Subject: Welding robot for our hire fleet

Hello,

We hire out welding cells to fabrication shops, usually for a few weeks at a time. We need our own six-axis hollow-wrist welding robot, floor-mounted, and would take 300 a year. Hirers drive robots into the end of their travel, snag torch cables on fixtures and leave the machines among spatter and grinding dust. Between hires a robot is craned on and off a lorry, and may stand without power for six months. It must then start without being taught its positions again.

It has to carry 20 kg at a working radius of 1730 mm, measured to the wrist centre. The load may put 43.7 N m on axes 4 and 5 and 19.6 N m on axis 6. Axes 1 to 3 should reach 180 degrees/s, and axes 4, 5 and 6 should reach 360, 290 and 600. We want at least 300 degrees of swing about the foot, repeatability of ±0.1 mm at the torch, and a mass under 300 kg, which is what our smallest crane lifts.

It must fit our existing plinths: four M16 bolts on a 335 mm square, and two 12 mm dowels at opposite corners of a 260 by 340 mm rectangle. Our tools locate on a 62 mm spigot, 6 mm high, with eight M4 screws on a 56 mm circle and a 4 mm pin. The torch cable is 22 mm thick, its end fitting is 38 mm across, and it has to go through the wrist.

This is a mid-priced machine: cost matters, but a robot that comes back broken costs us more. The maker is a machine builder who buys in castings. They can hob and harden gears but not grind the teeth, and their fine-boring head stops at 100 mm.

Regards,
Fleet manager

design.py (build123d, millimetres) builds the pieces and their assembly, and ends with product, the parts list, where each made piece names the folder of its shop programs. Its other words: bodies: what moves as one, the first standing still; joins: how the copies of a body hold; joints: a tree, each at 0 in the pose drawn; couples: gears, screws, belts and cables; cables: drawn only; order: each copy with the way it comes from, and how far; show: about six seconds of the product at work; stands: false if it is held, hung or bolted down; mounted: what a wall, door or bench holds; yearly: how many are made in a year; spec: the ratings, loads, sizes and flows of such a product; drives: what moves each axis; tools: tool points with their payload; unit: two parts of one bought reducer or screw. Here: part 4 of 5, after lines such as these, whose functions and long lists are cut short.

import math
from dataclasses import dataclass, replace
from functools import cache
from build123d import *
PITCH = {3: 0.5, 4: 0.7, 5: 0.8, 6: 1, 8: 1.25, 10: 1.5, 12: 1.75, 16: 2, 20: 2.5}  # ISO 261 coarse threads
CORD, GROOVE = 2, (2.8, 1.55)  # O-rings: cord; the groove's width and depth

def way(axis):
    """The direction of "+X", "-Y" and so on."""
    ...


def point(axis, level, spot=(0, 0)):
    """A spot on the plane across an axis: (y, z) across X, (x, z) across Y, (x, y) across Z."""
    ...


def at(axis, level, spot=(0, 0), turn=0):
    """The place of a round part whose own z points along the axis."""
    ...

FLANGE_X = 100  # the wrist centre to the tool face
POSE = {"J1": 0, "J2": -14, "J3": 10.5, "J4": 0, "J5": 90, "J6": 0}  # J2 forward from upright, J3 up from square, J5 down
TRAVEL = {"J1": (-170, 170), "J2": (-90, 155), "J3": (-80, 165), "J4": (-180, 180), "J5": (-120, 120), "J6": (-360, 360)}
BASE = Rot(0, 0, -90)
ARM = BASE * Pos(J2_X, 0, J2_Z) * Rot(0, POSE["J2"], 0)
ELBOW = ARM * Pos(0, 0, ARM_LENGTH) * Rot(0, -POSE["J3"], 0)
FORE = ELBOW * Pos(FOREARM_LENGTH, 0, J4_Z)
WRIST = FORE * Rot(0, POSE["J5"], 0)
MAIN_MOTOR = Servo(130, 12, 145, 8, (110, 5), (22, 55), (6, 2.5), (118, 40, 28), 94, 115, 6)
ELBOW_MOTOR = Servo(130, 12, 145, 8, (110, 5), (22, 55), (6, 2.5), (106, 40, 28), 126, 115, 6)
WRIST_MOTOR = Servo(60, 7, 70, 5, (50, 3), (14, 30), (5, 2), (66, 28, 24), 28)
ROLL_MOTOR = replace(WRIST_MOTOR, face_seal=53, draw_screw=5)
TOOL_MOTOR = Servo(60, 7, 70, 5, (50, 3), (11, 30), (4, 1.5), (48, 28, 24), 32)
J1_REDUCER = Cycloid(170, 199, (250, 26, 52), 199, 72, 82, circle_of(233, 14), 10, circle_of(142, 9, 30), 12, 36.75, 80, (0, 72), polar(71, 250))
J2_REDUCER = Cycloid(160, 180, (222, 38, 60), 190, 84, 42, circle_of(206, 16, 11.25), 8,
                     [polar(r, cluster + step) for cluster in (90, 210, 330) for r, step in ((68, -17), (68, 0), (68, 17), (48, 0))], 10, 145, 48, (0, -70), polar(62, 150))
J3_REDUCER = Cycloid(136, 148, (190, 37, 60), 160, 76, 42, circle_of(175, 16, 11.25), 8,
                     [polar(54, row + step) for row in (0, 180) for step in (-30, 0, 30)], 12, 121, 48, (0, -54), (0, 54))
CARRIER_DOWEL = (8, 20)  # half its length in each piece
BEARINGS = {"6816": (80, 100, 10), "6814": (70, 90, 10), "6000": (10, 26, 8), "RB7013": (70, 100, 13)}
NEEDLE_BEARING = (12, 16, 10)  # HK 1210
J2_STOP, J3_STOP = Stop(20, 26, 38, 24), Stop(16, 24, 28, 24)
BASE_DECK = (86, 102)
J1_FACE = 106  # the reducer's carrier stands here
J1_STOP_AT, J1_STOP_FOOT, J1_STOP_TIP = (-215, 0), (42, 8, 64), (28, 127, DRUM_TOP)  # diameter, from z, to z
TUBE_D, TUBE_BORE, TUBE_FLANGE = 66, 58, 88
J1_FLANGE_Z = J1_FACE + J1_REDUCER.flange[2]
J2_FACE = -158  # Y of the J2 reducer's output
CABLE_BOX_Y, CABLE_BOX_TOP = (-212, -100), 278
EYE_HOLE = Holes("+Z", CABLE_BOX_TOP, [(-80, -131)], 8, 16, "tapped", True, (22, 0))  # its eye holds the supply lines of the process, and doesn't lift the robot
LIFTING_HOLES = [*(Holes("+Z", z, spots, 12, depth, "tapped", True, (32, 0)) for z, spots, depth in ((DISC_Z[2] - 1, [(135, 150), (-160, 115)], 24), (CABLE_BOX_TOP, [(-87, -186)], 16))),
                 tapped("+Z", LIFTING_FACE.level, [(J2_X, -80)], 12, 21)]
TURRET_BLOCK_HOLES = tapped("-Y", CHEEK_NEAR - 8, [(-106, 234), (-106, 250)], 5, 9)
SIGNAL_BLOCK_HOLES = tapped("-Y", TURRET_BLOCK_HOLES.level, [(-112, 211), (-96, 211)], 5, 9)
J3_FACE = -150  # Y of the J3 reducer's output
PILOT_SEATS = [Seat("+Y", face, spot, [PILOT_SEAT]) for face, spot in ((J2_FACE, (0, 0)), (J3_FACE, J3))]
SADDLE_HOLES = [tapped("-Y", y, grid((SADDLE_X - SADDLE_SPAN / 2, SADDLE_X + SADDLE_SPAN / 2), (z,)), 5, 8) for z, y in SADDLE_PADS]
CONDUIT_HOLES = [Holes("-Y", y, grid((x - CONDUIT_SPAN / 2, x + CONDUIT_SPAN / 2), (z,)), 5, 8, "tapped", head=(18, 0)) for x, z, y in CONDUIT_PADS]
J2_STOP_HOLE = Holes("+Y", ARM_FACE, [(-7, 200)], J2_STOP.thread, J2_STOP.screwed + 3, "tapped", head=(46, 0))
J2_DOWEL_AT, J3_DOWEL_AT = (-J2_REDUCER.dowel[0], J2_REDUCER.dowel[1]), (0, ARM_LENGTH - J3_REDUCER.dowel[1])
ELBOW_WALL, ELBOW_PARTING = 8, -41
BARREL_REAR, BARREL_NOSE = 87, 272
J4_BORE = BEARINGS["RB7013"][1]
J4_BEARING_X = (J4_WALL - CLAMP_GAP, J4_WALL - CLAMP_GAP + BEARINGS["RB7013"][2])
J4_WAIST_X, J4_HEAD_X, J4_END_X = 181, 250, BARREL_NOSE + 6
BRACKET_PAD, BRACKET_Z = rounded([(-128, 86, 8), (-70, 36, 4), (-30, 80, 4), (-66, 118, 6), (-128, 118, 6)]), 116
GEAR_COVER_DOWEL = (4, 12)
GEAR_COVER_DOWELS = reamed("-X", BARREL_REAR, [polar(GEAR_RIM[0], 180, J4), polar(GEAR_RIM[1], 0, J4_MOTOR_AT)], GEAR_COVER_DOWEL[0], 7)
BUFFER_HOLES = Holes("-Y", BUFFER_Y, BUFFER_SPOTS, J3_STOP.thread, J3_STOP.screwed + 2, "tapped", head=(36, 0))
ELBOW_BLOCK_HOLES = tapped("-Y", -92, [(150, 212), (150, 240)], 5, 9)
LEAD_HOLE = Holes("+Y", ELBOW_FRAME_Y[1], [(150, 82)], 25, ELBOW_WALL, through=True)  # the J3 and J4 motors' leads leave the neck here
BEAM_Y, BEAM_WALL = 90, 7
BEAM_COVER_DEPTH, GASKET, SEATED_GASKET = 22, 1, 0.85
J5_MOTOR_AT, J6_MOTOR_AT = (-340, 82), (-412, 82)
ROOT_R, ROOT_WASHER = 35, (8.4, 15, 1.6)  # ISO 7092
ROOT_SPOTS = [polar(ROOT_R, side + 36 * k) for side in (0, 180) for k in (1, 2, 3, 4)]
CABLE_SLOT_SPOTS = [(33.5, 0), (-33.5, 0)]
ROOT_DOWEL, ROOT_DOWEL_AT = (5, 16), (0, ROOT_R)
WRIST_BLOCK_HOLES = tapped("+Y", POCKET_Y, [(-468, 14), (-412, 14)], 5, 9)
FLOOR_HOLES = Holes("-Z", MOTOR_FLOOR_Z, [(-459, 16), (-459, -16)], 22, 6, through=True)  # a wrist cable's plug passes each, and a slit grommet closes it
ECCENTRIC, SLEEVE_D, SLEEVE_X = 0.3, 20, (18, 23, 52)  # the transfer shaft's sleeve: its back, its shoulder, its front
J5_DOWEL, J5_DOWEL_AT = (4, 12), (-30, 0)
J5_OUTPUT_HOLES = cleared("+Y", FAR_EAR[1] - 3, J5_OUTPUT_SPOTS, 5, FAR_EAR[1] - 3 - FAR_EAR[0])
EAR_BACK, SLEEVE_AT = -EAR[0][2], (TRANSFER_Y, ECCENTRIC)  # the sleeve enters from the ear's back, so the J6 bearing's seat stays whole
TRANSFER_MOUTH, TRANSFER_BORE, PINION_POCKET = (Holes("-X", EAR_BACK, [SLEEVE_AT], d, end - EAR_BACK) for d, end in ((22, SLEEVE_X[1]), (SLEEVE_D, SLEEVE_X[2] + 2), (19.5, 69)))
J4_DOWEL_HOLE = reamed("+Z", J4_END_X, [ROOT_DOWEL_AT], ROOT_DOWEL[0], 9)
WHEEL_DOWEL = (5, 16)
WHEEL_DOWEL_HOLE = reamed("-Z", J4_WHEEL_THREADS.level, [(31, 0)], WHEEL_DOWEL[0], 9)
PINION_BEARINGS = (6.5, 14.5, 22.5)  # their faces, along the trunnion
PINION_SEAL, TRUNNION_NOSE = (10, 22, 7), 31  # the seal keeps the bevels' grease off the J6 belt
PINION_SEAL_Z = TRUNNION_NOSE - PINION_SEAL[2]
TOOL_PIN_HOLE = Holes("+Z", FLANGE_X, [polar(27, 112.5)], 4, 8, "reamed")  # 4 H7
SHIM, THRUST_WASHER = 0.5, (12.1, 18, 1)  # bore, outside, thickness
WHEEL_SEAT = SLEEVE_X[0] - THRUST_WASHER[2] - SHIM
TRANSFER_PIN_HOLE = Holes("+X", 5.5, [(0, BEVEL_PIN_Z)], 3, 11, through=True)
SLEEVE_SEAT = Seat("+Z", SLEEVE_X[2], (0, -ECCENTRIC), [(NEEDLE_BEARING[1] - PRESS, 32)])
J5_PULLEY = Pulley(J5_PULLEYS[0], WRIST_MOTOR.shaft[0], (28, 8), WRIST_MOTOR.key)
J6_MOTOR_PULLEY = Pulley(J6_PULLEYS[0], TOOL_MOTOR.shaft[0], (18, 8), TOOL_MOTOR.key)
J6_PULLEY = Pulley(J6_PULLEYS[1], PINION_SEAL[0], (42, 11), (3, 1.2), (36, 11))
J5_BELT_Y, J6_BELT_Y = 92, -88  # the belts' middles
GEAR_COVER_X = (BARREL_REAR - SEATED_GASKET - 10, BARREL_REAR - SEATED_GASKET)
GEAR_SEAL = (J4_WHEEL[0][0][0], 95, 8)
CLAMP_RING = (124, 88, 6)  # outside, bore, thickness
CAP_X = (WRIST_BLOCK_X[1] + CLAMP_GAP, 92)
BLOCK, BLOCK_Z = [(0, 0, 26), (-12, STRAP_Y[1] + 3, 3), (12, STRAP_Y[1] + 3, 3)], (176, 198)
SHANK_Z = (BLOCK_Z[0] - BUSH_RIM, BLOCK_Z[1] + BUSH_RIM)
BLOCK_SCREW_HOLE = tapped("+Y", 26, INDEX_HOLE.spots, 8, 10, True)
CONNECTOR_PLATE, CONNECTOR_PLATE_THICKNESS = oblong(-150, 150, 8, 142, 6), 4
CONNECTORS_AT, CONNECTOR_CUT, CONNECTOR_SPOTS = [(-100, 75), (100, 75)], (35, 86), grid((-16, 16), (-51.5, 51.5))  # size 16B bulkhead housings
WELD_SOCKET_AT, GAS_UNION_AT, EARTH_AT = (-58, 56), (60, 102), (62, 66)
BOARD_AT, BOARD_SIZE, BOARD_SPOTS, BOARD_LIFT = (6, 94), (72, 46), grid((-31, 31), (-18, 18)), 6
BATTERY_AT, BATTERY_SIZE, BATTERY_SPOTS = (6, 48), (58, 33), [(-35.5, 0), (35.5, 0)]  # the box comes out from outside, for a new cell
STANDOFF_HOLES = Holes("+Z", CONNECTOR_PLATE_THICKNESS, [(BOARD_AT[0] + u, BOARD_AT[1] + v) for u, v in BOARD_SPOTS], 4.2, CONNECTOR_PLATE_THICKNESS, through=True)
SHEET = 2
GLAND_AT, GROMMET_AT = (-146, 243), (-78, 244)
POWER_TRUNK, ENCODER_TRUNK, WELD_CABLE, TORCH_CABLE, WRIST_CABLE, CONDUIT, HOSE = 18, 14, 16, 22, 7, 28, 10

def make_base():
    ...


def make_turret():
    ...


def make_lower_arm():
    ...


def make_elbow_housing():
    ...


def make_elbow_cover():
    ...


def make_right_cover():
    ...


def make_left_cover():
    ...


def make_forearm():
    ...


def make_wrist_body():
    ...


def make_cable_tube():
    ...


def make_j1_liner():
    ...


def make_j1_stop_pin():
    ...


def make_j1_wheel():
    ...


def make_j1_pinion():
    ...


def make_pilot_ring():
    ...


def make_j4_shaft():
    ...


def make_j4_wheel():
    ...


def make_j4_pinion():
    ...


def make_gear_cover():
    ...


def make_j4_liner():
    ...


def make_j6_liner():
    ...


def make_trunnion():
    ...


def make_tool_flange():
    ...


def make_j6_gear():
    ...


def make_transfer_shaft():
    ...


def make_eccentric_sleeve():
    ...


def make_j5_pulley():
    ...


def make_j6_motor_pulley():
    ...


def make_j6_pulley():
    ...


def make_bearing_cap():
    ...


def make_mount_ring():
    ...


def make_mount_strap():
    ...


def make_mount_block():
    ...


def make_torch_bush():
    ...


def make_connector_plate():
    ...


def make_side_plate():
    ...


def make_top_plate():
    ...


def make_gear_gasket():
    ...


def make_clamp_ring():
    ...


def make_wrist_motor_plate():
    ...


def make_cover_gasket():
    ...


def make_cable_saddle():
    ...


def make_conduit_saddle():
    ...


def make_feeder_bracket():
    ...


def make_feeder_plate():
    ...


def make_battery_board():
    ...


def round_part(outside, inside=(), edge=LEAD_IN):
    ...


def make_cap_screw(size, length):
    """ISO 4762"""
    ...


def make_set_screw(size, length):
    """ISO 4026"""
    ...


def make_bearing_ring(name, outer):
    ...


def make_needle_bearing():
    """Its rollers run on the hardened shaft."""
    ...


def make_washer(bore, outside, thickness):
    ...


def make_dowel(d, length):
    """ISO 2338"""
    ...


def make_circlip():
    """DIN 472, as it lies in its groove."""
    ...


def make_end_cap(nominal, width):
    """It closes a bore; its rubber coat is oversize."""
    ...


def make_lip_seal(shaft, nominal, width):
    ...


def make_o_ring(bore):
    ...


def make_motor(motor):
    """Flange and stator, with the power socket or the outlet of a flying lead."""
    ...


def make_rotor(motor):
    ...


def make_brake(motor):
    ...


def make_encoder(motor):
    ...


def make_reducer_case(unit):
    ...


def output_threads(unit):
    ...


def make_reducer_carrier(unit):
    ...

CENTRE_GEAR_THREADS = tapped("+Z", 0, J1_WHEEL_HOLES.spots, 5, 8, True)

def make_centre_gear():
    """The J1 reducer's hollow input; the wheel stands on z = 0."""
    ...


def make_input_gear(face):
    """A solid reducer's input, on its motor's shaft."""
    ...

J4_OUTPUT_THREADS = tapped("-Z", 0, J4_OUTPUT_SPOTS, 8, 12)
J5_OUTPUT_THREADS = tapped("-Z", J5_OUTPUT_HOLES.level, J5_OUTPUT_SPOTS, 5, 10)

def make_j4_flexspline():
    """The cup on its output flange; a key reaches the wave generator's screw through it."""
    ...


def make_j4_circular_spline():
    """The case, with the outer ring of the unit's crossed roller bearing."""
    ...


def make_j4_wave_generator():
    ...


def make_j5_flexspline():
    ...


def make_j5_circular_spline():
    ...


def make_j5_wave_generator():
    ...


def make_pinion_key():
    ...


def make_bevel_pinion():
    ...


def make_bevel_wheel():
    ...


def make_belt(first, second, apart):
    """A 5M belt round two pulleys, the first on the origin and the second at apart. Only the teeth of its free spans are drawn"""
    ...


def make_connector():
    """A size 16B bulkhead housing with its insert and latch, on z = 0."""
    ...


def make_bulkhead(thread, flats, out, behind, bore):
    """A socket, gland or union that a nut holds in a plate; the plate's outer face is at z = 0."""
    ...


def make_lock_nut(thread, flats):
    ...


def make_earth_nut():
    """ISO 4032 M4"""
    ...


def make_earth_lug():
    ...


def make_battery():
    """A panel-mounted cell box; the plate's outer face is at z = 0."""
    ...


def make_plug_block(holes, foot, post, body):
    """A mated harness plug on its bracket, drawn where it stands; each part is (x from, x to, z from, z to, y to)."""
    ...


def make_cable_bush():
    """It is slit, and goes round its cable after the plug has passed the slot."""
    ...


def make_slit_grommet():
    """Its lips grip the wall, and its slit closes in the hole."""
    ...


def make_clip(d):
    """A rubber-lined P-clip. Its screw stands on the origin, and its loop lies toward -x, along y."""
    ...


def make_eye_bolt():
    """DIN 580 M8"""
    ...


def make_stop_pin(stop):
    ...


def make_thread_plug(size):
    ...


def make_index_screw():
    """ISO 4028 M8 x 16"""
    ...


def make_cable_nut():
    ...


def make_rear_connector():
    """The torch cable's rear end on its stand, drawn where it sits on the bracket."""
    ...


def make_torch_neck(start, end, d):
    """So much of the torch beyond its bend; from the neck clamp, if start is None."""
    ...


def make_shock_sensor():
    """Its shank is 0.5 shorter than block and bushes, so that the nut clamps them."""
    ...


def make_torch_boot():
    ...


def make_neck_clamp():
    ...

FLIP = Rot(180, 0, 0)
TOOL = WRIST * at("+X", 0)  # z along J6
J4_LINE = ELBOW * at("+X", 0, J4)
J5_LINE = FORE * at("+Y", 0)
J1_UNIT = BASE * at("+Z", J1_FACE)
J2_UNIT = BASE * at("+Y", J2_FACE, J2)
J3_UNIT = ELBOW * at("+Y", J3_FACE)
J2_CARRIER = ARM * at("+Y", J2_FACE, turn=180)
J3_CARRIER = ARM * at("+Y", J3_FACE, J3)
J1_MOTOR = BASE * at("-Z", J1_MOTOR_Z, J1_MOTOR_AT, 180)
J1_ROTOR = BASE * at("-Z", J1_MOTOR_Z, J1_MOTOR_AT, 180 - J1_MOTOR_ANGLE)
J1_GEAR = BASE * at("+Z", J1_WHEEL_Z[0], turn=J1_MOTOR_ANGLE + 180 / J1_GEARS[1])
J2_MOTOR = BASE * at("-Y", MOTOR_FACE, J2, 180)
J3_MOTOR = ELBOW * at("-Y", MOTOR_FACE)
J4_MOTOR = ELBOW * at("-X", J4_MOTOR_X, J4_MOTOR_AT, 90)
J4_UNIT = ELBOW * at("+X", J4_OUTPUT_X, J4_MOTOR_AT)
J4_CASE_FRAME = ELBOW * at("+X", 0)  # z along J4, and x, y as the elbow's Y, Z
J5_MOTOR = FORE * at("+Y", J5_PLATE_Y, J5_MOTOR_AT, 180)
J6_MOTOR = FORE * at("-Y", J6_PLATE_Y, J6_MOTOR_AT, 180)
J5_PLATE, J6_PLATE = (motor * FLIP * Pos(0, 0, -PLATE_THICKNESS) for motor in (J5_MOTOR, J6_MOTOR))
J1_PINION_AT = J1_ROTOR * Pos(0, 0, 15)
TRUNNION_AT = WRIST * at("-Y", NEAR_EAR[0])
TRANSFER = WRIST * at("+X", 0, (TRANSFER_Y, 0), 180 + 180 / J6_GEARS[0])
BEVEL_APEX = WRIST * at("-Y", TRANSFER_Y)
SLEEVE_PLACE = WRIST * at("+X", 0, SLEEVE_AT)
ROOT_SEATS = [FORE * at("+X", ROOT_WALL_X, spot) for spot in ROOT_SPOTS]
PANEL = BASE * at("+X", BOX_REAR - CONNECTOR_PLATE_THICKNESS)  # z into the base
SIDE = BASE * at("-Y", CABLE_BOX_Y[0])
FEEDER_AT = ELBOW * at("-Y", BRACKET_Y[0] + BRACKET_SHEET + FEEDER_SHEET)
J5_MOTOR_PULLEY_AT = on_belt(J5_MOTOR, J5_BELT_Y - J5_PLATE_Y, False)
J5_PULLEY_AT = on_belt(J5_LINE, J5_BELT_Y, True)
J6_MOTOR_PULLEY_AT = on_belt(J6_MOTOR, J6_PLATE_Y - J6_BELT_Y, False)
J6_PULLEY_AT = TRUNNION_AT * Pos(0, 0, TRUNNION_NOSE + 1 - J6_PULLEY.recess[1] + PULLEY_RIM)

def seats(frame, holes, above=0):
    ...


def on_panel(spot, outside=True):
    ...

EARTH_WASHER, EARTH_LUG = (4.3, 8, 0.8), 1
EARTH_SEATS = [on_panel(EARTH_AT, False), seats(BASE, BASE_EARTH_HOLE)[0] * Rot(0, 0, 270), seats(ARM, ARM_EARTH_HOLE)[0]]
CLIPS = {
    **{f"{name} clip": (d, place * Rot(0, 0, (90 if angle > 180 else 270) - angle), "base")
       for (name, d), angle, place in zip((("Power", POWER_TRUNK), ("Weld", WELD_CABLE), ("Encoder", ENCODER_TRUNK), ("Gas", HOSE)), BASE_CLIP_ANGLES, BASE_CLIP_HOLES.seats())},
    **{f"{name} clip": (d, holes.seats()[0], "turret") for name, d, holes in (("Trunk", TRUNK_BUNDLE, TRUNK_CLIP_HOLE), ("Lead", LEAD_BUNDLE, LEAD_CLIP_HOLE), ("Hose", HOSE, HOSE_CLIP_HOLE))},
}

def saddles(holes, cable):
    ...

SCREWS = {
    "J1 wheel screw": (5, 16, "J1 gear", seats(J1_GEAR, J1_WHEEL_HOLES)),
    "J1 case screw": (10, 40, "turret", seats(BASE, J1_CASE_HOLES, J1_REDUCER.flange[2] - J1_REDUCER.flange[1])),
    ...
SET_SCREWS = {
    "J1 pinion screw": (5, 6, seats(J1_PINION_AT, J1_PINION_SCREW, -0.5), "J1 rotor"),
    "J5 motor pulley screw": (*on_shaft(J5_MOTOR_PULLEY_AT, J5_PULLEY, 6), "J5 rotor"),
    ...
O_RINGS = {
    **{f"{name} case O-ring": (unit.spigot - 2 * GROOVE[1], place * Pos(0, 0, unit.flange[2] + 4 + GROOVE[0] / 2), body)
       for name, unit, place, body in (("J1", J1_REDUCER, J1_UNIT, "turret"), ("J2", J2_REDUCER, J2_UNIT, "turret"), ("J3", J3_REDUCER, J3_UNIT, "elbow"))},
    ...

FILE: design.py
# Lip seals: shaft, outside, width, place
LIP_SEALS = {
    "J1 seal": (TUBE_D, 80, 7, BASE * Pos(0, 0, J1_FLANGE_Z + 67), "turret"),
    "J4 rear seal": (*GEAR_SEAL, J4_LINE * Pos(0, 0, GEAR_COVER_X[1]) * FLIP, "elbow"),
    "J4 inner seal": (78, J4_BORE, 10, J4_LINE * Pos(0, 0, J4_WAIST_X - 11), "elbow"),
    "J4 nose seal": (85, J4_BORE, 9, J4_LINE * Pos(0, 0, BARREL_NOSE - 9.5), "elbow"),
    "J6 inner seal": (50, 58, 4, TOOL * Pos(0, 0, 53) * FLIP, "wrist"),
    "J6 outer seal": (90, 100, 6, TOOL * Pos(0, 0, CAP_X[1] - 6), "wrist"),
    "Pinion seal": (*PINION_SEAL, TRUNNION_AT * Pos(0, 0, PINION_SEAL_Z), "wrist"),
}

# Bearings: size, places, and the bodies of the inner and the outer ring
BEARING_SETS = {
    "J1 gear bearing": ("6816", [J1_GEAR * Pos(0, 0, 22)], "J1 gear", "turret"),
    "J4 main bearing": ("RB7013", [J4_LINE * Pos(0, 0, J4_BEARING_X[0])], "forearm", "elbow"),
    "J4 nose bearing": ("6816", [J4_LINE * Pos(0, 0, J4_HEAD_X + 1)], "forearm", "elbow"),
    "J5 bearing": ("6814", [TRUNNION_AT * Pos(0, 0, 6)], "wrist", "forearm"),
    "Pinion bearing": ("6000", [TRUNNION_AT * Pos(0, 0, z) for z in PINION_BEARINGS[:2]], "J6 pinion", "wrist"),
    "J6 bearing": ("RB7013", [TOOL * Pos(0, 0, 71)], "flange", "wrist"),
}


# Dowels, which clock each link on its drive and centre the gear cover: diameter, length, the face that they stand in by half their length, body
DOWELS = {
    "J1 dowel": (*CARRIER_DOWEL, [BASE * at("+Z", J1_FACE, J1_REDUCER.dowel)], "base"),
    "J2 dowel": (*CARRIER_DOWEL, [ARM * at("+Y", J2_FACE, J2_DOWEL_AT)], "lower arm"),
    "J3 dowel": (*CARRIER_DOWEL, [ARM * at("+Y", J3_FACE, J3_DOWEL_AT)], "lower arm"),
    "Root dowel": (*ROOT_DOWEL, seats(J4_LINE, J4_DOWEL_HOLE), "forearm"),
    "Wheel dowel": (*WHEEL_DOWEL, seats(J4_LINE, WHEEL_DOWEL_HOLE), "forearm"),
    "Gear cover dowel": (*GEAR_COVER_DOWEL, seats(ELBOW, GEAR_COVER_DOWELS), "elbow"),
    "J5 dowel": (*J5_DOWEL, [WRIST * at("+Y", J5_OUTPUT_HOLES.level, J5_DOWEL_AT)], "wrist"),
}


def clip(name):
    d, place, _ = CLIPS[name]
    return BASE * place * make_clip(d)


def dowels(name):
    d, length, places, _ = DOWELS[name]
    return [place * Pos(0, 0, -length / 2) * make_dowel(d, length) for place in places]


def screws(name):
    size, length, _, places = SCREWS[name]
    return [place * make_cap_screw(size, length) for place in places]


def set_screw(name):
    size, length, (place,), _ = SET_SCREWS[name]
    return place * make_set_screw(size, length)


def o_ring(name):
    bore, place, _ = O_RINGS[name]
    return place * make_o_ring(bore)


def lip_seal(name):
    *sizes, place, _ = LIP_SEALS[name]
    return place * make_lip_seal(*sizes)


def rings(name, outer):
    size, places, _, _ = BEARING_SETS[name]
    return [place * make_bearing_ring(size, outer) for place in places]


if __name__ == "__main__":
    j5_pulley, motor_plate, gasket, torch_bush = make_j5_pulley(), make_wrist_motor_plate(), make_cover_gasket(), make_torch_bush()
    assembly = Compound(children=[
        BASE * make_base(),  # Base-1
        BASE * Pos(*J1_STOP_AT) * make_j1_stop_pin(),  # J1 stop pin-1
        PANEL * make_connector_plate(),  # Connector plate-1
        on_panel(CONNECTORS_AT[0]) * make_connector(),  # Power connector-1
        on_panel(CONNECTORS_AT[1]) * make_connector(),  # Encoder connector-1
        on_panel(WELD_SOCKET_AT) * make_bulkhead(24, 32, 22, 24, 13),  # Welding socket-1
        on_panel(WELD_SOCKET_AT, False) * FLIP * make_lock_nut(24, 32),  # Socket nut-1
        on_panel(GAS_UNION_AT) * make_bulkhead(14, 19, 18, 18, 6),  # Gas union-1
        on_panel(GAS_UNION_AT, False) * FLIP * make_lock_nut(14, 19),  # Union nut-1
        *[PANEL * Pos(*spot) * round_part([(4.2, 0, BOARD_LIFT + CONNECTOR_PLATE_THICKNESS)], [(3, 0, BOARD_LIFT + CONNECTOR_PLATE_THICKNESS)], 0) for spot in STANDOFF_HOLES.spots],  # Standoff
        on_panel(BOARD_AT, False) * Pos(0, 0, BOARD_LIFT) * make_battery_board(),  # Battery board-1
        *[place * make_washer(*EARTH_WASHER) for place in EARTH_SEATS],  # Earth washer
        *[place * Pos(0, 0, EARTH_WASHER[2]) * make_earth_lug() for place in EARTH_SEATS],  # Earth lug
        EARTH_SEATS[0] * Pos(0, 0, EARTH_WASHER[2] + EARTH_LUG) * make_earth_nut(),  # Earth nut-1
        on_panel(BATTERY_AT) * make_battery(),  # Battery-1
        BASE * Pos(0, 0, BASE_DECK[0]) * make_cable_tube(),  # Cable tube-1
        BASE * Pos(0, 0, BASE_DECK[0]) * make_j1_liner(),  # J1 liner-1
        J1_UNIT * make_reducer_carrier(J1_REDUCER),  # J1 carrier-1
        J1_UNIT * make_reducer_case(J1_REDUCER),  # J1 case-1
        J1_GEAR * make_centre_gear(),  # J1 centre gear-1
        J1_GEAR * make_j1_wheel(),  # J1 wheel-1
        J1_PINION_AT * make_j1_pinion(),  # J1 pinion-1
        BASE * make_turret(),  # Turret-1
        SIDE * make_side_plate(),  # Side plate-1
        BASE * Pos(0, 0, CABLE_BOX_TOP) * make_top_plate(),  # Top plate-1
        SIDE * Pos(*GLAND_AT, SHEET) * make_bulkhead(25, 30, 24, 10, WELD_CABLE),  # Gland-1
        SIDE * Pos(*GLAND_AT) * make_lock_nut(25, 30),  # Gland nut-1
        SIDE * Pos(*GROMMET_AT) * round_part([(23, -1.5, 0), (20, 0, SHEET), (24, SHEET, SHEET + 1.5)]),  # Blind grommet-1
        seats(BASE, EYE_HOLE)[0] * Rot(0, 0, 60) * make_eye_bolt(),  # Eye bolt-1
        seats(BASE, LIFTING_HOLES[1])[0] * make_thread_plug(LIFTING_HOLES[1].d),  # Lifting plug-1
        BASE * make_plug_block(TURRET_BLOCK_HOLES, (-114, -60, 226, 258, -127), (-84, -56, 228, 256, -166), (-62, -14, 226, 258, -204)),  # Turret plug-1
        BASE * make_plug_block(SIGNAL_BLOCK_HOLES, (-120, -60, 201, 221, -127), (-84, -56, 203, 219, -166), (-62, -14, 200, 222, -204)),  # Signal plug-1
        clip("Power clip"),  # Power clip-1
        clip("Weld clip"),  # Weld clip-1
        clip("Encoder clip"),  # Encoder clip-1
        clip("Gas clip"),  # Gas clip-1
        clip("Trunk clip"),  # Trunk clip-1
        clip("Lead clip"),  # Lead clip-1
        clip("Hose clip"),  # Hose clip-1
        J1_MOTOR * make_motor(MAIN_MOTOR),  # J1 motor-1
        J1_ROTOR * make_rotor(MAIN_MOTOR),  # J1 rotor-1
        J1_MOTOR * make_brake(MAIN_MOTOR),  # J1 brake-1
        J1_MOTOR * make_encoder(MAIN_MOTOR),  # J1 encoder-1
        J2_MOTOR * make_motor(MAIN_MOTOR),  # J2 motor-1
        J2_MOTOR * make_rotor(MAIN_MOTOR),  # J2 rotor-1
        J2_MOTOR * make_brake(MAIN_MOTOR),  # J2 brake-1
        J2_MOTOR * make_encoder(MAIN_MOTOR),  # J2 encoder-1
        J3_MOTOR * make_motor(ELBOW_MOTOR),  # J3 motor-1
        J3_MOTOR * make_rotor(ELBOW_MOTOR),  # J3 rotor-1
        J3_MOTOR * make_brake(ELBOW_MOTOR),  # J3 brake-1
        J3_MOTOR * make_encoder(ELBOW_MOTOR),  # J3 encoder-1
        J4_MOTOR * make_motor(ROLL_MOTOR),  # J4 motor-1
        J4_MOTOR * make_rotor(ROLL_MOTOR),  # J4 rotor-1
        J4_MOTOR * make_brake(ROLL_MOTOR),  # J4 brake-1
        J4_MOTOR * make_encoder(ROLL_MOTOR),  # J4 encoder-1
        J5_MOTOR * make_motor(WRIST_MOTOR),  # J5 motor-1
        J5_MOTOR * make_rotor(WRIST_MOTOR),  # J5 rotor-1
        J5_MOTOR * make_brake(WRIST_MOTOR),  # J5 brake-1
        J5_MOTOR * make_encoder(WRIST_MOTOR),  # J5 encoder-1
        J6_MOTOR * make_motor(TOOL_MOTOR),  # J6 motor-1
        J6_MOTOR * make_rotor(TOOL_MOTOR),  # J6 rotor-1
        J6_MOTOR * make_brake(TOOL_MOTOR),  # J6 brake-1
        J6_MOTOR * make_encoder(TOOL_MOTOR),  # J6 encoder-1
        J2_UNIT * make_reducer_case(J2_REDUCER),  # J2 case-1
        J2_CARRIER * make_reducer_carrier(J2_REDUCER),  # J2 carrier-1
        J2_MOTOR * make_input_gear(J2_FACE),  # J2 input gear-1
        J3_UNIT * make_reducer_case(J3_REDUCER),  # J3 case-1
        J3_CARRIER * make_reducer_carrier(J3_REDUCER),  # J3 carrier-1
        J3_MOTOR * make_input_gear(J3_FACE),  # J3 input gear-1
        ARM * make_lower_arm(),  # Lower arm-1
        *[ARM * at(seat.axis, seat.level, seat.spot) * make_pilot_ring() for seat in PILOT_SEATS],  # Pilot ring
        seats(ARM, J2_STOP_HOLE)[0] * make_stop_pin(J2_STOP),  # J2 stop pin-1
        *[place * make_cable_saddle() for place in saddles(SADDLE_HOLES, WELD_CABLE)],  # Cable saddle
        *[place * make_conduit_saddle() for place in saddles(CONDUIT_HOLES, CONDUIT)],  # Conduit saddle
        ELBOW * make_elbow_housing(),  # Elbow housing-1
        ELBOW * make_elbow_cover(),  # Elbow cover-1
        J4_CASE_FRAME * make_gear_cover(),  # Gear cover-1
        J4_CASE_FRAME * Pos(0, 0, BARREL_REAR - GASKET) * make_gear_gasket(),  # Gear gasket-1
        ELBOW * make_plug_block(ELBOW_BLOCK_HOLES, (143, 172, 205, 247, -95), (160, 184, 178, 222, -126), (150, 196, 168, 202, -158)),  # Elbow plug-1
        *[place * make_stop_pin(J3_STOP) for place in seats(ELBOW, BUFFER_HOLES)[:2]],  # Buffer
        seats(ELBOW, BUFFER_HOLES)[2] * make_thread_plug(J3_STOP.thread),  # Thread plug-1
        ELBOW * at("+Y", LEAD_HOLE.level, LEAD_HOLE.spots[0]) * round_part([(30, -ELBOW_WALL - 2, -ELBOW_WALL), (LEAD_HOLE.d, -ELBOW_WALL, 0), (30, 0, 2)], [(21, -ELBOW_WALL - 2, 2)]),  # Grommet-1
        ELBOW * Pos(0, 0, BRACKET_Z) * Rot(0, 0, 90) * make_feeder_bracket(),  # Feeder bracket-1
        FEEDER_AT * make_feeder_plate(),  # Feeder plate-1
        ELBOW * make_rear_connector(),  # Rear connector-1
        ELBOW * at("+X", -40, (-10, 196)) * round_part([(26, 0, 16), (20, 16, 30)]),  # Rear nut-1
        J4_UNIT * make_j4_flexspline(),  # J4 flexspline-1
        J4_UNIT * make_j4_circular_spline(),  # J4 circular spline-1
        J4_UNIT * Rot(0, 0, -90) * make_j4_wave_generator(),  # J4 wave generator-1
        J4_UNIT * make_j4_pinion(),  # J4 pinion-1
        J4_LINE * make_j4_wheel(),  # J4 wheel-1
        J4_LINE * make_j4_shaft(),  # J4 shaft-1
        J4_CASE_FRAME * Pos(0, 0, J4_BEARING_X[0] - CLAMP_RING[2]) * make_clamp_ring(),  # Clamp ring-1
        J4_LINE * Pos(0, 0, J4_BEARING_X[1]) * make_circlip(),  # J4 circlip-1
        *[J4_LINE * Pos(*spot) * make_cable_bush() for spot in CABLE_SLOT_SPOTS],  # Cable bush
        J4_LINE * make_j4_liner(),  # J4 liner-1
        FORE * make_forearm(),  # Forearm-1
        *[place * make_washer(*ROOT_WASHER) for place in ROOT_SEATS],  # Root washer
        *[place * make_slit_grommet() for place in seats(FORE, FLOOR_HOLES)],  # Floor grommet
        FORE * make_plug_block(WRIST_BLOCK_HOLES, (-475, -405, 7, 21, 73), (-461, -419, 2, 30, 73), (-461, -419, 2, 30, 94)),  # Wrist plug-1
        FORE * make_right_cover(),  # Right cover-1
        FORE * make_left_cover(),  # Left cover-1
        FORE * at("-Y", -BEAM_Y) * gasket,  # Cover gasket-1
        FORE * at("-Y", BEAM_Y + GASKET) * gasket,  # Cover gasket-2
        J5_PLATE * motor_plate,  # Wrist motor plate-1
        J6_PLATE * motor_plate,  # Wrist motor plate-2
        J5_MOTOR_PULLEY_AT * j5_pulley,  # J5 pulley-1
        J5_PULLEY_AT * j5_pulley,  # J5 pulley-2
        FORE * at("-Y", J5_BELT_Y) * make_belt(J5_PULLEY, J5_PULLEY, J5_MOTOR_AT),  # J5 belt-1
        J6_MOTOR_PULLEY_AT * make_j6_motor_pulley(),  # J6 motor pulley-1
        J6_PULLEY_AT * make_j6_pulley(),  # J6 pulley-1
        FORE * at("-Y", J6_BELT_Y) * make_belt(J6_PULLEY, J6_MOTOR_PULLEY, J6_MOTOR_AT),  # J6 belt-1
        J5_LINE * make_j5_flexspline(),  # J5 flexspline-1
        WRIST * at("+Y", 0) * make_j5_circular_spline(),  # J5 circular spline-1
        J5_LINE * make_j5_wave_generator(),  # J5 wave generator-1
        WRIST * make_wrist_body(),  # Wrist body-1
        TRUNNION_AT * make_trunnion(),  # Trunnion-1
        BEVEL_APEX * make_bevel_pinion(),  # Bevel pinion-1
        BEVEL_APEX * make_pinion_key(),  # Pinion key-1
        TRANSFER * make_bevel_wheel(),  # Bevel wheel-1
        TRANSFER * make_transfer_shaft(),  # Transfer shaft-1
        TRANSFER * at("+X", 0, TRANSFER_PIN_HOLE.spots[0]) * round_part([(TRANSFER_PIN_HOLE.d + 0.02, -9, 9)], [(1.8, -9, 9)], 0.2),  # Bevel pin-1
        TRUNNION_AT * Pos(0, 0, PINION_BEARINGS[0] - SHIM) * make_washer(10.1, 14, SHIM),  # Pinion shim-1
        TRANSFER * Pos(0, 0, WHEEL_SEAT) * make_washer(*THRUST_WASHER[:2], SHIM),  # Wheel shim-1
        *[TRANSFER * Pos(0, 0, z) * make_washer(*THRUST_WASHER) for z in (WHEEL_SEAT + SHIM, SLEEVE_X[2])],  # Thrust washer
        SLEEVE_PLACE * make_eccentric_sleeve(),  # Eccentric sleeve-1
        SLEEVE_PLACE * Pos(0, 0, EAR_BACK + 3) * make_end_cap(TRANSFER_MOUTH.d, 4),  # End cap-1
        *[TRANSFER * Pos(0, 0, SLEEVE_X[2] - depth) * make_needle_bearing() for depth in (SLEEVE_SEAT.steps[0][1], NEEDLE_BEARING[2])],  # Needle bearing
        TOOL * make_j6_gear(),  # J6 gear-1
        TOOL * make_j6_liner(),  # J6 liner-1
        TOOL * make_tool_flange(),  # Tool flange-1
        TOOL * make_bearing_cap(),  # Bearing cap-1
        seats(TOOL, TOOL_PIN_HOLE, -6)[0] * make_dowel(4, 10),  # Tool pin-1
        TOOL * make_mount_ring(),  # Mount ring-1
        TOOL * make_mount_strap(),  # Mount strap-1
        TOOL * make_mount_block(),  # Mount block-1
        TOOL * at("+Z", BLOCK_Z[1]) * torch_bush,  # Torch bush-1
        TOOL * at("-Z", BLOCK_Z[0]) * torch_bush,  # Torch bush-2
        seats(TOOL, BLOCK_SCREW_HOLE)[0] * make_index_screw(),  # Torch screw-1
        TOOL * round_part([(38, FLANGE_X, 126), (30, 126, 132)], [(TORCH_CABLE, FLANGE_X, 132)], 1),  # Cable sleeve-1
        TOOL * round_part([(26, 132, 152)], [(TORCH_CABLE, 132, 152)], 0),  # Cable ferrule-1
        TOOL * make_cable_nut(),  # Cable nut-1
        TOOL * make_shock_sensor(),  # Shock sensor-1
        TOOL * make_torch_boot(),  # Torch boot-1
        TOOL * make_neck_clamp(),  # Neck clamp-1
        TOOL * make_torch_neck(None, 38, 15),  # Torch neck-1
        TOOL * make_torch_neck(38, 49, 16),  # Insulator-1
        TOOL * make_torch_neck(49, 63, 18),  # Nozzle seat-1
        TOOL * make_torch_neck(63, 134, 17),  # Gas nozzle-1
        *rings("J1 gear bearing", False),  # J1 gear bearing inner
        *rings("J1 gear bearing", True),  # J1 gear bearing outer
        *rings("J4 main bearing", False),  # J4 main bearing inner
        *rings("J4 main bearing", True),  # J4 main bearing outer
        *rings("J4 nose bearing", False),  # J4 nose bearing inner
        *rings("J4 nose bearing", True),  # J4 nose bearing outer
        *rings("J5 bearing", False),  # J5 bearing inner
        *rings("J5 bearing", True),  # J5 bearing outer
        *rings("Pinion bearing", False),  # Pinion bearing inner
        *rings("Pinion bearing", True),  # Pinion bearing outer
        *rings("J6 bearing", False),  # J6 bearing inner
        *rings("J6 bearing", True),  # J6 bearing outer
        lip_seal("J1 seal"),  # J1 seal-1
        lip_seal("J4 rear seal"),  # J4 rear seal-1
        lip_seal("J4 inner seal"),  # J4 inner seal-1
        lip_seal("J4 nose seal"),  # J4 nose seal-1
        lip_seal("J6 inner seal"),  # J6 inner seal-1
        lip_seal("J6 outer seal"),  # J6 outer seal-1
        lip_seal("Pinion seal"),  # Pinion seal-1
        o_ring("J1 case O-ring"),  # J1 case O-ring-1
        o_ring("J1 carrier O-ring"),  # J1 carrier O-ring-1
        o_ring("J1 motor O-ring"),  # J1 motor O-ring-1

        o_ring("J2 case O-ring"),  # J2 case O-ring-1
        o_ring("J2 carrier O-ring"),  # J2 carrier O-ring-1
        o_ring("J2 motor O-ring"),  # J2 motor O-ring-1
        o_ring("J3 case O-ring"),  # J3 case O-ring-1
        o_ring("J3 carrier O-ring"),  # J3 carrier O-ring-1
        o_ring("J3 motor O-ring"),  # J3 motor O-ring-1
        o_ring("J4 case O-ring"),  # J4 case O-ring-1
        o_ring("J4 motor O-ring"),  # J4 motor O-ring-1
        o_ring("J1 port O-ring"),  # J1 port O-ring-1
        o_ring("J2 port O-ring"),  # J2 port O-ring-1
        o_ring("J3 port O-ring"),  # J3 port O-ring-1
        o_ring("Tube O-ring"),  # Tube O-ring-1
        o_ring("Cap O-ring"),  # Cap O-ring-1
        o_ring("Trunnion O-ring"),  # Trunnion O-ring-1
        *dowels("J1 dowel"),  # J1 dowel
        *dowels("J2 dowel"),  # J2 dowel
        *dowels("J3 dowel"),  # J3 dowel
        *dowels("Root dowel"),  # Root dowel
        *dowels("Wheel dowel"),  # Wheel dowel
        *dowels("Gear cover dowel"),  # Gear cover dowel
        *dowels("J5 dowel"),  # J5 dowel
        set_screw("J1 pinion screw"),  # J1 pinion screw-1
        set_screw("J5 motor pulley screw"),  # J5 motor pulley screw-1
        set_screw("J5 pulley screw"),  # J5 pulley screw-1
        set_screw("J6 motor pulley screw"),  # J6 motor pulley screw-1
        set_screw("J6 pulley screw"),  # J6 pulley screw-1
        set_screw("Sleeve screw"),  # Sleeve screw-1
        set_screw("J1 grease plug"),  # J1 grease plug-1
        set_screw("J2 grease plug"),  # J2 grease plug-1
        set_screw("J3 grease plug"),  # J3 grease plug-1
        set_screw("J1 vent plug"),  # J1 vent plug-1
        set_screw("J2 vent plug"),  # J2 vent plug-1
        set_screw("J3 vent plug"),  # J3 vent plug-1
        set_screw("J4 grease plug"),  # J4 grease plug-1
        set_screw("J4 vent plug"),  # J4 vent plug-1
        set_screw("J6 grease plug"),  # J6 grease plug-1
        set_screw("J6 vent plug"),  # J6 vent plug-1
        set_screw("Bevel grease plug"),  # Bevel grease plug-1
        set_screw("Bevel vent plug"),  # Bevel vent plug-1
        set_screw("J1 drain plug"),  # J1 drain plug-1
        set_screw("J1 stop screw"),  # J1 stop screw-1
        *screws("J1 wheel screw"),  # J1 wheel screw
        *screws("J1 case screw"),  # J1 case screw
        *screws("J1 carrier screw"),  # J1 carrier screw
        *screws("Tube screw"),  # Tube screw
        *screws("J1 motor screw"),  # J1 motor screw
        *screws("J2 case screw"),  # J2 case screw
        *screws("J2 motor screw"),  # J2 motor screw
        *screws("J2 gear screw"),  # J2 gear screw
        *screws("J2 carrier screw"),  # J2 carrier screw
        *screws("J3 case screw"),  # J3 case screw
        *screws("J3 motor screw"),  # J3 motor screw
        *screws("J3 gear screw"),  # J3 gear screw
        *screws("J3 carrier screw"),  # J3 carrier screw
        *screws("Clamp ring screw"),  # Clamp ring screw
        *screws("J4 motor screw"),  # J4 motor screw
        *screws("J4 case screw"),  # J4 case screw
        *screws("J4 generator screw"),  # J4 generator screw
        *screws("J4 pinion screw"),  # J4 pinion screw
        *screws("J4 wheel screw"),  # J4 wheel screw
        *screws("Gear cover screw"),  # Gear cover screw
        *screws("Root screw"),  # Root screw
        *screws("J6 gear screw"),  # J6 gear screw
        *screws("Cap screw"),  # Cap screw
        *screws("J5 case screw"),  # J5 case screw
        *screws("J5 output screw"),  # J5 output screw
        *screws("Trunnion screw"),  # Trunnion screw
        *screws("J5 motor screw"),  # J5 motor screw
        *screws("J6 motor screw"),  # J6 motor screw
        *screws("J5 plate screw"),  # J5 plate screw
        *screws("J6 plate screw"),  # J6 plate screw
        *screws("Right cover screw"),  # Right cover screw
        *screws("Left cover screw"),  # Left cover screw
        *screws("Elbow cover screw"),  # Elbow cover screw
        *screws("Elbow plug screw"),  # Elbow plug screw
        *screws("Turret plug screw"),  # Turret plug screw
        *screws("Signal plug screw"),  # Signal plug screw
        *screws("Wrist plug screw"),  # Wrist plug screw
        *screws("Base clip screw"),  # Base clip screw
        *screws("Clip screw"),  # Clip screw
        *screws("Side plate screw"),  # Side plate screw
        *screws("Top plate screw"),  # Top plate screw
        *screws("Saddle screw"),  # Saddle screw
        *screws("Bracket screw"),  # Bracket screw
        *screws("Stand screw"),  # Stand screw
        *screws("Feeder plate screw"),  # Feeder plate screw
        *screws("Mount screw"),  # Mount screw
        *screws("Strap screw"),  # Strap screw
        *screws("Block screw"),  # Block screw
        *screws("Connector screw"),  # Connector screw
        *screws("Battery screw"),  # Battery screw
        *screws("Earth screw"),  # Earth screw
        *screws("Base earth screw"),  # Base earth screw
        *screws("Arm earth screw"),  # Arm earth screw
        *screws("Board screw"),  # Board screw
        *screws("Connector plate screw"),  # Connector plate screw
    ])


# ================================================================ the product
BLUE, BLUE_SLEEVE, DARK, BLACK = "#1560d0 paint", "#1560d0 plastic", "dark grey paint", "black paint"
# The foundry delivers its iron stress-relieved and its A356 in temper T6
IRON, ALLOY, BAR, MILD = "ductile iron", "aluminium A356", "aluminium 6061-T6", "steel DC01"
MADE = {
    "Base": ("cast iron", BLUE), "Turret": (IRON, BLUE), "Lower arm": (IRON, BLUE), "Elbow housing": (ALLOY, BLUE), "Elbow cover": (ALLOY, BLUE),
    "Forearm": (ALLOY, BLUE), "Right cover": (ALLOY, BLUE), "Left cover": (ALLOY, BLUE), "Wrist body": (ALLOY, BLUE),
    "Connector plate": (MILD, DARK), "Side plate": (MILD, DARK), "Top plate": (MILD, DARK), "Gear cover": (BAR, BLUE), "Feeder bracket": (MILD, DARK),
    "Feeder plate": (MILD, "grey paint"), "Cable saddle": ("stainless steel 304", "stainless steel"), "Conduit saddle": (MILD, BLACK),
    **dict.fromkeys(("Clamp ring", "Wrist motor plate"), ("mild steel S235", "blackened steel")), **dict.fromkeys(("Cover gasket", "Gear gasket"), ("rubber NBR", "black rubber")),
    "Cable tube": ("steel C45", "blackened steel"), "J4 shaft": ("steel C45", "blackened steel"), "Trunnion": ("steel C45", "blackened steel"), "Pilot ring": ("steel C45", "steel"),
    "J1 stop pin": ("structural steel S355", "zinc steel"),
    "Tool flange": ("stainless steel 303", "stainless steel"), **dict.fromkeys(("J1 liner", "J4 liner", "J6 liner"), ("acetal (POM)", "black plastic")),
    **dict.fromkeys(("J1 wheel", "J1 pinion", "J4 wheel", "J4 pinion", "J6 gear", "Transfer shaft"), ("case-hardening steel 16MnCr5", "steel")),
    **dict.fromkeys(("J5 pulley", "J6 motor pulley", "J6 pulley", "Bearing cap", "Mount ring", "Mount strap", "Mount block"), (BAR, "aluminium")),
    "Battery board": ("FR4", "green plastic"), "Eccentric sleeve": ("steel C45", "steel"), "Torch bush": ("phenolic laminate", "black plastic"),
}
MOTORS = {  # rating; grams of stator, rotor, brake and encoder
    "J1": ("3 kW 9.55 N m 130 flange", (6400, 2300, 1800, 300)), "J2": ("3 kW 9.55 N m 130 flange", (6400, 2300, 1800, 300)), "J3": ("1.5 kW 4.8 N m 130 flange", (4200, 1600, 1500, 300)),
    "J4": ("400 W 1.27 N m 60 flange, shaft seal,", (800, 280, 330, 70)), "J5": ("400 W 1.27 N m 60 flange", (800, 280, 330, 70)), "J6": ("200 W 0.64 N m 60 flange", (540, 170, 330, 70)),
}


def unit(name, *parts):
    """The pieces of one bought unit: (piece, finish, grams, and its threads if it has any)."""
    return {piece: {"bought": name, "finish": finish, "grams": grams, **({"threads": threads[0]} if threads else {})} for piece, finish, grams, *threads in parts}


def threads_of(holes):
    ends = [(point(holes.axis, holes.level, spot), way(holes.axis) * holes.depth) for spot in holes.spots]
    return [{"male": False, "d": holes.d, "pitch": PITCH[holes.d], "from": list(mouth), "to": list(mouth - depth)} for mouth, depth in ends]


def thread(male, d, pitch, start, end):
    return [{"male": male, "d": d, "pitch": pitch, "from": [0, 0, start], "to": [0, 0, end]}]


def bearing_name(size):
    bore, outside, width = BEARINGS[size]
    return f"crossed roller bearing {bore} x {outside} x {width}, sealed" if size.startswith("RB") else f"ball bearing {size} 2RS, {bore} x {outside} x {width}"


PIECES = {
    **{name: {"folder": name.lower().replace(" ", "_"), "material": material, "finish": finish} for name, (material, finish) in MADE.items()},
    **{piece: entry for j, (rating, grams) in MOTORS.items()
       for piece, entry in unit(f"AC servo motor {rating} 3000 rpm (5000 at most) with 24 V brake and absolute encoder ({j})",
                                *zip((f"{j} motor", f"{j} rotor", f"{j} brake", f"{j} encoder"), (BLACK, "steel", BLACK, "black plastic"), grams)).items()},
    **unit("parallel key DIN 6885 A 3 x 3 x 12", ("Pinion key", "steel", 1)),
    **unit("hollow cycloidal reducer, size 120C, 36.75:1, for a tilting moment of 3920 N m", ("J1 case", "steel", 8200), ("J1 carrier", "steel", 10400, threads_of(output_threads(J1_REDUCER))), ("J1 centre gear", "steel", 1100, threads_of(CENTRE_GEAR_THREADS))),
    **unit("cycloidal reducer, size 125N, 145:1", ("J2 case", "steel", 5000), ("J2 carrier", "steel", 8900, threads_of(output_threads(J2_REDUCER))), ("J2 input gear", "steel", 480)),
    **unit("cycloidal reducer, size 60N, 121:1", ("J3 case", "steel", 3200), ("J3 carrier", "steel", 5700, threads_of(output_threads(J3_REDUCER))), ("J3 input gear", "steel", 450)),
    **unit("strain wave reducer, solid cup unit CSG-25-50-2UH, 50:1, 51 N m, 127 at most", ("J4 flexspline", "steel", 430, threads_of(J4_OUTPUT_THREADS)),
           ("J4 circular spline", "steel", 880), ("J4 wave generator", "steel", 190)),
    "J4 circlip": {"bought": "retaining ring DIN 472 100 x 3", "material": "spring steel", "finish": "blackened steel", "grams": 42, "flexible": True},
    **unit("strain wave reducer, size 20, 100:1, sealed input-shaft unit with its own input and output bearings, for 210 N across the shaft",
           ("J5 flexspline", "steel", 450), ("J5 circular spline", "steel", 440, threads_of(J5_OUTPUT_THREADS)), ("J5 wave generator", "steel", 170)),
    **unit("hardened, lapped bevel pinion on its ground shaft, module 1.25, 12 teeth", ("Bevel pinion", "steel", 32)),
    **unit("hardened, lapped bevel gear, module 1.25, 30 teeth, cross-drilled", ("Bevel wheel", "steel", 42)),
    **unit("spring pin ISO 8752 3 x 18", ("Bevel pin", "steel", 0.6)),
    "Needle bearing": {"bought": "drawn cup needle roller bearing HK 1210, 12 x 16 x 10", "finish": "steel", "grams": 4.6},
    "Thrust washer": {"bought": "thrust washer 12 x 18 x 1", "material": "phosphor bronze", "finish": "brass", "grams": 1.2},
    **{name: {"bought": f"shim ring {size} x 0.5, or as the mesh needs, in steps of 0.02", "finish": "steel", "grams": grams}
       for name, size, grams in (("Wheel shim", "12 x 18", 0.5), ("Pinion shim", "10 x 14", 0.3))},
    "End cap": {"bought": "sealing end cap 22 x 4, a steel cup coated with rubber", "material": "rubber NBR", "finish": "black rubber", "grams": 3},
    "Root washer": {"bought": "washer ISO 7092 8, 300 HV", "finish": "blackened steel", "grams": 1.5},
    **{name: {"bought": f"timing belt HTD {length}-5M-9", "material": "rubber CR", "finish": "black rubber", "grams": length // 28} for name, length in (("J5 belt", 820), ("J6 belt", 1020))},
    **unit("size 16B bulkhead connector, 40 poles, 500 V 16 A", ("Power connector", "grey paint", 260)),
    **unit("size 16B bulkhead connector, 72 poles, 250 V 10 A", ("Encoder connector", "grey paint", 260)),
    **unit("welding current panel socket 35-50, 400 A", ("Welding socket", "black plastic", 110, thread(True, 24, 1.5, 0, -24))),
    **unit("lock nut M24 x 1.5", ("Socket nut", "black plastic", 4, thread(False, 24, 1.5, 0, -5))),
    **unit("bulkhead union for 10 mm hose", ("Gas union", "brass", 35, thread(True, 14, 1, 0, -18))),
    **unit("lock nut M14 x 1", ("Union nut", "brass", 7, thread(False, 14, 1, 0, -5))),
    **unit("cable gland M25 x 1.5", ("Gland", "grey plastic", 14, thread(True, 25, 1.5, 0, -10))),
    **unit("lock nut M25 x 1.5", ("Gland nut", "grey plastic", 3, thread(False, 25, 1.5, 0, -5))),
    **unit("closed panel box with one ER17505 lithium cell and a fuse, 3.6 V 3.6 Ah", ("Battery", "black plastic", 50)),
    **unit("power connector, 40 poles and earth, 500 V 16 A, keyed, on its bracket, with conduit gland", ("Turret plug", "black plastic", 170)),
    **unit("screened signal connector, 24 poles, 50 V 3 A, keyed, on its bracket", ("Signal plug", "black plastic", 90)),
    **unit("modular connector, keyed: a power module, 24 poles and earth, 500 V 16 A, and a screened signal module, 20 poles, with six branch sockets", ("Elbow plug", "black plastic", 120)),
    **unit("holder with two oval motor connectors, 20 x 8, 14 poles each, 250 V 8 A, keyed", ("Wrist plug", "black plastic", 40)),
    **unit("eye bolt DIN 580 M8", ("Eye bolt", BLUE, 55, thread(True, 8, 1.25, 0, -12))),
    **{name: {"bought": f"shouldered stop pin M{stop.thread} x {stop.screwed}, class 10.9, in a polyurethane sleeve {stop.d} x {stop.height}", "finish": finish, "grams": grams,
              "threads": thread(True, stop.thread, PITCH[stop.thread], 0, -stop.screwed)}
       for name, stop, finish, grams in (("J2 stop pin", J2_STOP, BLUE_SLEEVE, 190), ("Buffer", J3_STOP, BLUE_SLEEVE, 105))},
    "Thread plug": {"bought": "screw plug M16", "material": "PA6", "finish": "black plastic", "grams": 3, "threads": thread(True, 16, PITCH[16], 0, -10)},
    "Lifting plug": {"bought": "screw plug M12 with sealing collar", "material": "PA6", "finish": BLUE_SLEEVE, "grams": 2, "threads": thread(True, 12, PITCH[12], 0, -10)},
    "Torch screw": {"bought": "insulating dog-point set screw ISO 4028 M8 x 16, glass-filled", "material": "PPS-GF40", "finish": "black plastic", "grams": 1, "threads": thread(True, 8, PITCH[8], 0, -12)},
    **unit("rear connector of the torch cable on its insulated stand, 350 A", ("Rear connector", "grey plastic", 330), ("Rear nut", "copper", 90)),
    **unit("front end of the torch cable, 350 A", ("Cable sleeve", "black rubber", 26), ("Cable ferrule", "steel", 23), ("Cable nut", "copper", 90, thread(False, 20, 1.5, SHANK_Z[0], 161))),
    **unit("air-cooled robot torch, 350 A, 22 degree neck, with shock sensor that trips at 8 N m", ("Shock sensor", "white paint", 480, thread(True, 20, 1.5, SHANK_Z[0], 162)), ("Torch boot", "black rubber", 45),
           ("Neck clamp", "copper", 200), ("Torch neck", "black plastic", 90), ("Insulator", "white plastic", 3), ("Nozzle seat", "copper", 17), ("Gas nozzle", "white paint", 75)),
    "Blind grommet": {"bought": "blind grommet for a 20 mm hole", "material": "rubber EPDM", "finish": "black rubber", "grams": 2},
    "Grommet": {"bought": "grommet for a 25 mm hole", "material": "rubber EPDM", "finish": "black rubber", "grams": 3},
    "Cable bush": {"bought": "slit cable insert for a 9 x 22 slot, 40 long, 7 mm cable", "material": "rubber NBR", "finish": "black rubber", "grams": 7},
    "Floor grommet": {"bought": "slit grommet for a 22 mm hole, wall 4 to 8, 7 mm cable, IP 54", "material": "rubber CR", "finish": "black rubber", "grams": 5},
    **{name: {"bought": f"rubber-lined cable clamp DIN 3016, {d} x 12", "finish": "zinc steel", "grams": 2 + d // 2} for name, (d, *_) in CLIPS.items()},
    "Earth washer": {"bought": "serrated lock washer DIN 6798 A M4", "finish": "zinc steel", "grams": 0.2},
    "Earth lug": {"bought": "ring cable lug M4, 4 mm2", "material": "copper", "finish": "copper", "grams": 1},
    "Earth nut": {"bought": "ISO4032 M4"},
    "Standoff": {"bought": "STANDOFF M3x10"},
    "Tool pin": {"bought": "ISO2338 4x10"},
    **{name: {"bought": f"ISO2338 {d}x{length}"} for name, (d, length, *_) in DOWELS.items()},
    **{f"{name} {ring}": {"bought": bearing_name(size), "finish": "steel", "material": "bearing steel 100Cr6"} for name, (size, *_) in BEARING_SETS.items() for ring in ("inner", "outer")},
    **{name: {"bought": f"lip seal {shaft} x {outside} x {width}", "material": "rubber NBR", "finish": "black rubber"} for name, (shaft, outside, width, *_) in LIP_SEALS.items()},
    **{name: {"bought": f"ORING {bore:g}x{CORD}", "material": "rubber NBR"} for name, (bore, *_) in O_RINGS.items()},
    **{name: {"bought": f"ISO4026 M{size}x{length}", "finish": "blackened steel"} for name, (size, length, *_) in SET_SCREWS.items()},
    **{name: {"bought": f"ISO4762 M{size}x{length}", "finish": "blackened steel"} for name, (size, length, *_) in SCREWS.items()},
}
for j, motor in (("J1", MAIN_MOTOR), ("J2", MAIN_MOTOR), ("J3", ELBOW_MOTOR), ("J4", ROLL_MOTOR)):
    PIECES[f"{j} rotor"]["threads"] = threads_of(motor.shaft_thread)
COUNTS = {"Standoff": 4, "Pilot ring": 2, "Earth washer": 3, "Earth lug": 3, "Cable bush": 2, "Floor grommet": 2, "Buffer": 2, "Cable saddle": 2, "Cover gasket": 2, "Wrist motor plate": 2, "Root washer": len(ROOT_SPOTS), "Needle bearing": 2, "Thrust washer": 2, "Torch bush": 2,
          **{name: len(row[3]) for name, row in SCREWS.items()}, **{name: len(row[2]) for name, row in DOWELS.items()},
          **{f"{name} {ring}": len(row[1]) for name, row in BEARING_SETS.items() for ring in ("inner", "outer")}}


def copies(*names):
    """Every copy of these pieces; a name with a number stands for that copy."""
    return [copy for name in names for copy in ([f"{name}-{k + 1}" for k in range(COUNTS.get(name, 1))] if name in PIECES else [name])]


def stator(j):
    return f"{j} motor", f"{j} brake", f"{j} encoder"


BODIES = {
    "base": copies("Base", "J1 carrier", "Cable tube", "J1 liner", "J1 stop pin"),
    "turret": copies("Turret", "J1 case", "J2 case", *stator("J1"), *stator("J2"), "Side plate", "Top plate", "Gland", "Gland nut", "Blind grommet", "Eye bolt", "Lifting plug", "Turret plug", "Signal plug"),
    "lower arm": copies("Lower arm", "J2 carrier", "J3 carrier", "Cable saddle", "Conduit saddle", "J2 stop pin", "Pilot ring", "Earth washer-3", "Earth lug-3"),
    "elbow": copies("Elbow housing", "Elbow cover", "Gear cover", "Gear gasket", "J3 case", "J4 circular spline", *stator("J3"), *stator("J4"), "Clamp ring", "J4 circlip", "Elbow plug", "Buffer", "Grommet",
                    "Thread plug", "Feeder bracket", "Feeder plate", "Rear connector", "Rear nut"),
    "forearm": copies("Forearm", "J4 wheel", "J4 shaft", "J4 liner", "Cable bush", "Right cover", "Left cover", "Cover gasket", "Wrist motor plate", *stator("J5"), *stator("J6"), "J5 belt", "J6 belt",
                      "J5 flexspline", "Root washer", "Wrist plug", "Floor grommet"),
    "wrist": copies("Wrist body", "J5 circular spline", "Trunnion", "Eccentric sleeve", "Needle bearing", "End cap", "Bearing cap"),
    "flange": copies("Tool flange", "J6 gear", "J6 liner", "Tool pin", "Mount ring", "Mount strap", "Mount block", "Cable sleeve", "Cable ferrule", "Cable nut", "Shock sensor", "Torch boot", "Neck clamp", "Torch neck",
                     "Insulator", "Nozzle seat", "Gas nozzle", "Torch bush", "Torch screw"),
    "J1 gear": copies("J1 centre gear", "J1 wheel"),
    "J1 rotor": copies("J1 rotor", "J1 pinion"),
    "J2 rotor": copies("J2 rotor", "J2 input gear"),
    "J3 rotor": copies("J3 rotor", "J3 input gear"),
    "J4 pinion": copies("J4 flexspline", "J4 pinion"),
    "J4 rotor": copies("J4 rotor", "J4 wave generator"),
    "J5 generator": copies("J5 wave generator", "J5 pulley-2"),
    "J5 rotor": copies("J5 rotor", "J5 pulley-1"),
    "J6 transfer": copies("Transfer shaft", "Bevel wheel", "Bevel pin", "Wheel shim", "Thrust washer"),
    "J6 pinion": copies("Bevel pinion", "Pinion key", "Pinion shim", "J6 pulley"),
    "J6 rotor": copies("J6 rotor", "J6 motor pulley"),
}
for name, body in [*((name, row[2]) for name, row in SCREWS.items()), *((name, row[-1]) for table in (SET_SCREWS, O_RINGS, LIP_SEALS, DOWELS, CLIPS) for name, row in table.items()),
                   *((f"{name} inner", row[2]) for name, row in BEARING_SETS.items()), *((f"{name} outer", row[3]) for name, row in BEARING_SETS.items())]:
    BODIES[body] += copies(name)


def spot(frame, x=0, y=0, z=0):
    return [round(v, 3) for v in (frame * Pos(x, y, z)).position]


def toward(frame, direction="+Z"):
    """A direction of a frame, as an axis or a vector, in the product's coordinates."""
    tip = frame * Pos(way(direction) if isinstance(direction, str) else Vector(direction).normalized())
    return [round(v, 7) for v in tip.position - frame.position]


def hinge(name, on, moves, frame, axis="+Z", at_z=0):
    joint = {"name": name, "type": "hinge", "on": on, "moves": moves, "at": spot(frame, z=at_z), "axis": toward(frame, axis)}
    return joint | ({"range": [end - POSE[name] for end in TRAVEL[name]]} if name in TRAVEL else {})


def put(frame, axis, travel, *names):
    return {"put": copies(*names), "from": toward(frame, axis), "travel": travel}


def screw_in(*names):
    rows = [SCREWS.get(name) or (*SET_SCREWS[name][:2], None, SET_SCREWS[name][2]) for name in names]
    return [put(places[0], "+Z", length + 2, name) for name, (_, length, _, places) in zip(names, rows)]


def group(name, first, *steps):
    return {"group": name, "steps": [{"put": copies(*first)}, *steps]}


def bearing(name, k=1):
    return f"{name} inner-{k}", f"{name} outer-{k}"


def servo(j):
    return *stator(j), f"{j} rotor"


def stretch_on(name):
    return {"put": copies(name), "in_place": "opened"}


# Belts are looped over their pulleys, O-rings and grommets are eased on by hand, and the circlip is sprung in with pliers
ORDER = [
    {"put": ["Base-1"]}, put(BASE, "+Z", 150, "J1 stop pin"), *screw_in("J1 stop screw", "J1 drain plug"),
    group("J1 drive", ("J1 case", "J1 carrier", "J1 centre gear"), put(BASE, "-Z", 12, "J1 dowel"), stretch_on("J1 case O-ring"), put(BASE, "-Z", 5, "J1 carrier O-ring", "J1 port O-ring"), put(BASE, "+Z", 35, "J1 wheel"), *screw_in("J1 wheel screw"),
          put(BASE, "+Z", 15, *bearing("J1 gear bearing"))),
    group("turret", ("Turret",), put(BASE, "-Z", 80, "J1 seal"), put(BASE, "-Z", 80, "@J1 drive"), *screw_in("J1 case screw", "J1 grease plug", "J1 vent plug", "J2 vent plug")),
    put(BASE, "+Z", 70, "@turret"), *screw_in("J1 carrier screw"), put(BASE, "-Z", 8, "Tube O-ring"), put(BASE, "-Z", 240, "Cable tube"), *screw_in("Tube screw"),
    put(BASE, "+Z", 175, "J1 liner"),
    group("J1 motor", servo("J1"), put(J1_MOTOR, "+Z", 8, "J1 motor O-ring"), put(J1_MOTOR, "+Z", 45, "J1 pinion"), *screw_in("J1 pinion screw")),
    put(BASE, "+Z", 70, "@J1 motor"), *screw_in("J1 motor screw"),
    group("J2 drive", ("J2 case", "J2 carrier", "J2 input gear"), put(BASE, "-Y", 12, "J2 dowel"), stretch_on("J2 case O-ring"), put(BASE, "-Y", 5, "J2 carrier O-ring", "J2 port O-ring")),
    put(BASE, "-Y", 70, "@J2 drive"), *screw_in("J2 case screw"),
    group("J2 motor", servo("J2"), put(J2_MOTOR, "+Z", 8, "J2 motor O-ring")), put(BASE, "+Y", 160, "@J2 motor"), *screw_in("J2 motor screw"), put(BASE, "-Y", 80, "J2 gear screw"),
    group("lower arm", ("Lower arm",), put(ARM, "+Y", 30, "J2 stop pin"), put(ARM, "+Y", 12, "Pilot ring")),
    put(ARM, "-Y", 50, "@lower arm"), *screw_in("J2 carrier screw", "J2 grease plug"),
    group("J3 drive", ("J3 case", "J3 carrier", "J3 input gear"), put(ELBOW, "-Y", 12, "J3 dowel"), stretch_on("J3 case O-ring"), put(ELBOW, "-Y", 5, "J3 carrier O-ring", "J3 port O-ring")),
    group("J3 motor", servo("J3"), put(J3_MOTOR, "+Z", 8, "J3 motor O-ring")),
    group("J4 motor", servo("J4"), put(J4_MOTOR, "+Z", 8, "J4 motor O-ring")),
    group("J4 drive", ("J4 flexspline", "J4 circular spline", "J4 wave generator"), put(ELBOW, "+X", 8, "J4 case O-ring")),
    group("J4 shaft", ("J4 shaft",), put(ELBOW, "-X", 115, *bearing("J4 nose bearing")), put(ELBOW, "-X", 10, "Wheel dowel")),
    group("gear cover", ("Gear cover",), put(ELBOW, "+X", 10, "J4 rear seal"), *screw_in("J4 grease plug", "J4 vent plug")),
    *(group(f"{j} motor", servo(j), put(motor, "+Z", 35, plate_copy), *screw_in(f"{j} motor screw"), put(motor, "+Z", 30, pulley_copy), *screw_in(f"{j} motor pulley screw"))
      for j, motor, plate_copy, pulley_copy in (("J5", J5_MOTOR, "Wrist motor plate-1", "J5 pulley-1"), ("J6", J6_MOTOR, "Wrist motor plate-2", "J6 motor pulley"))),
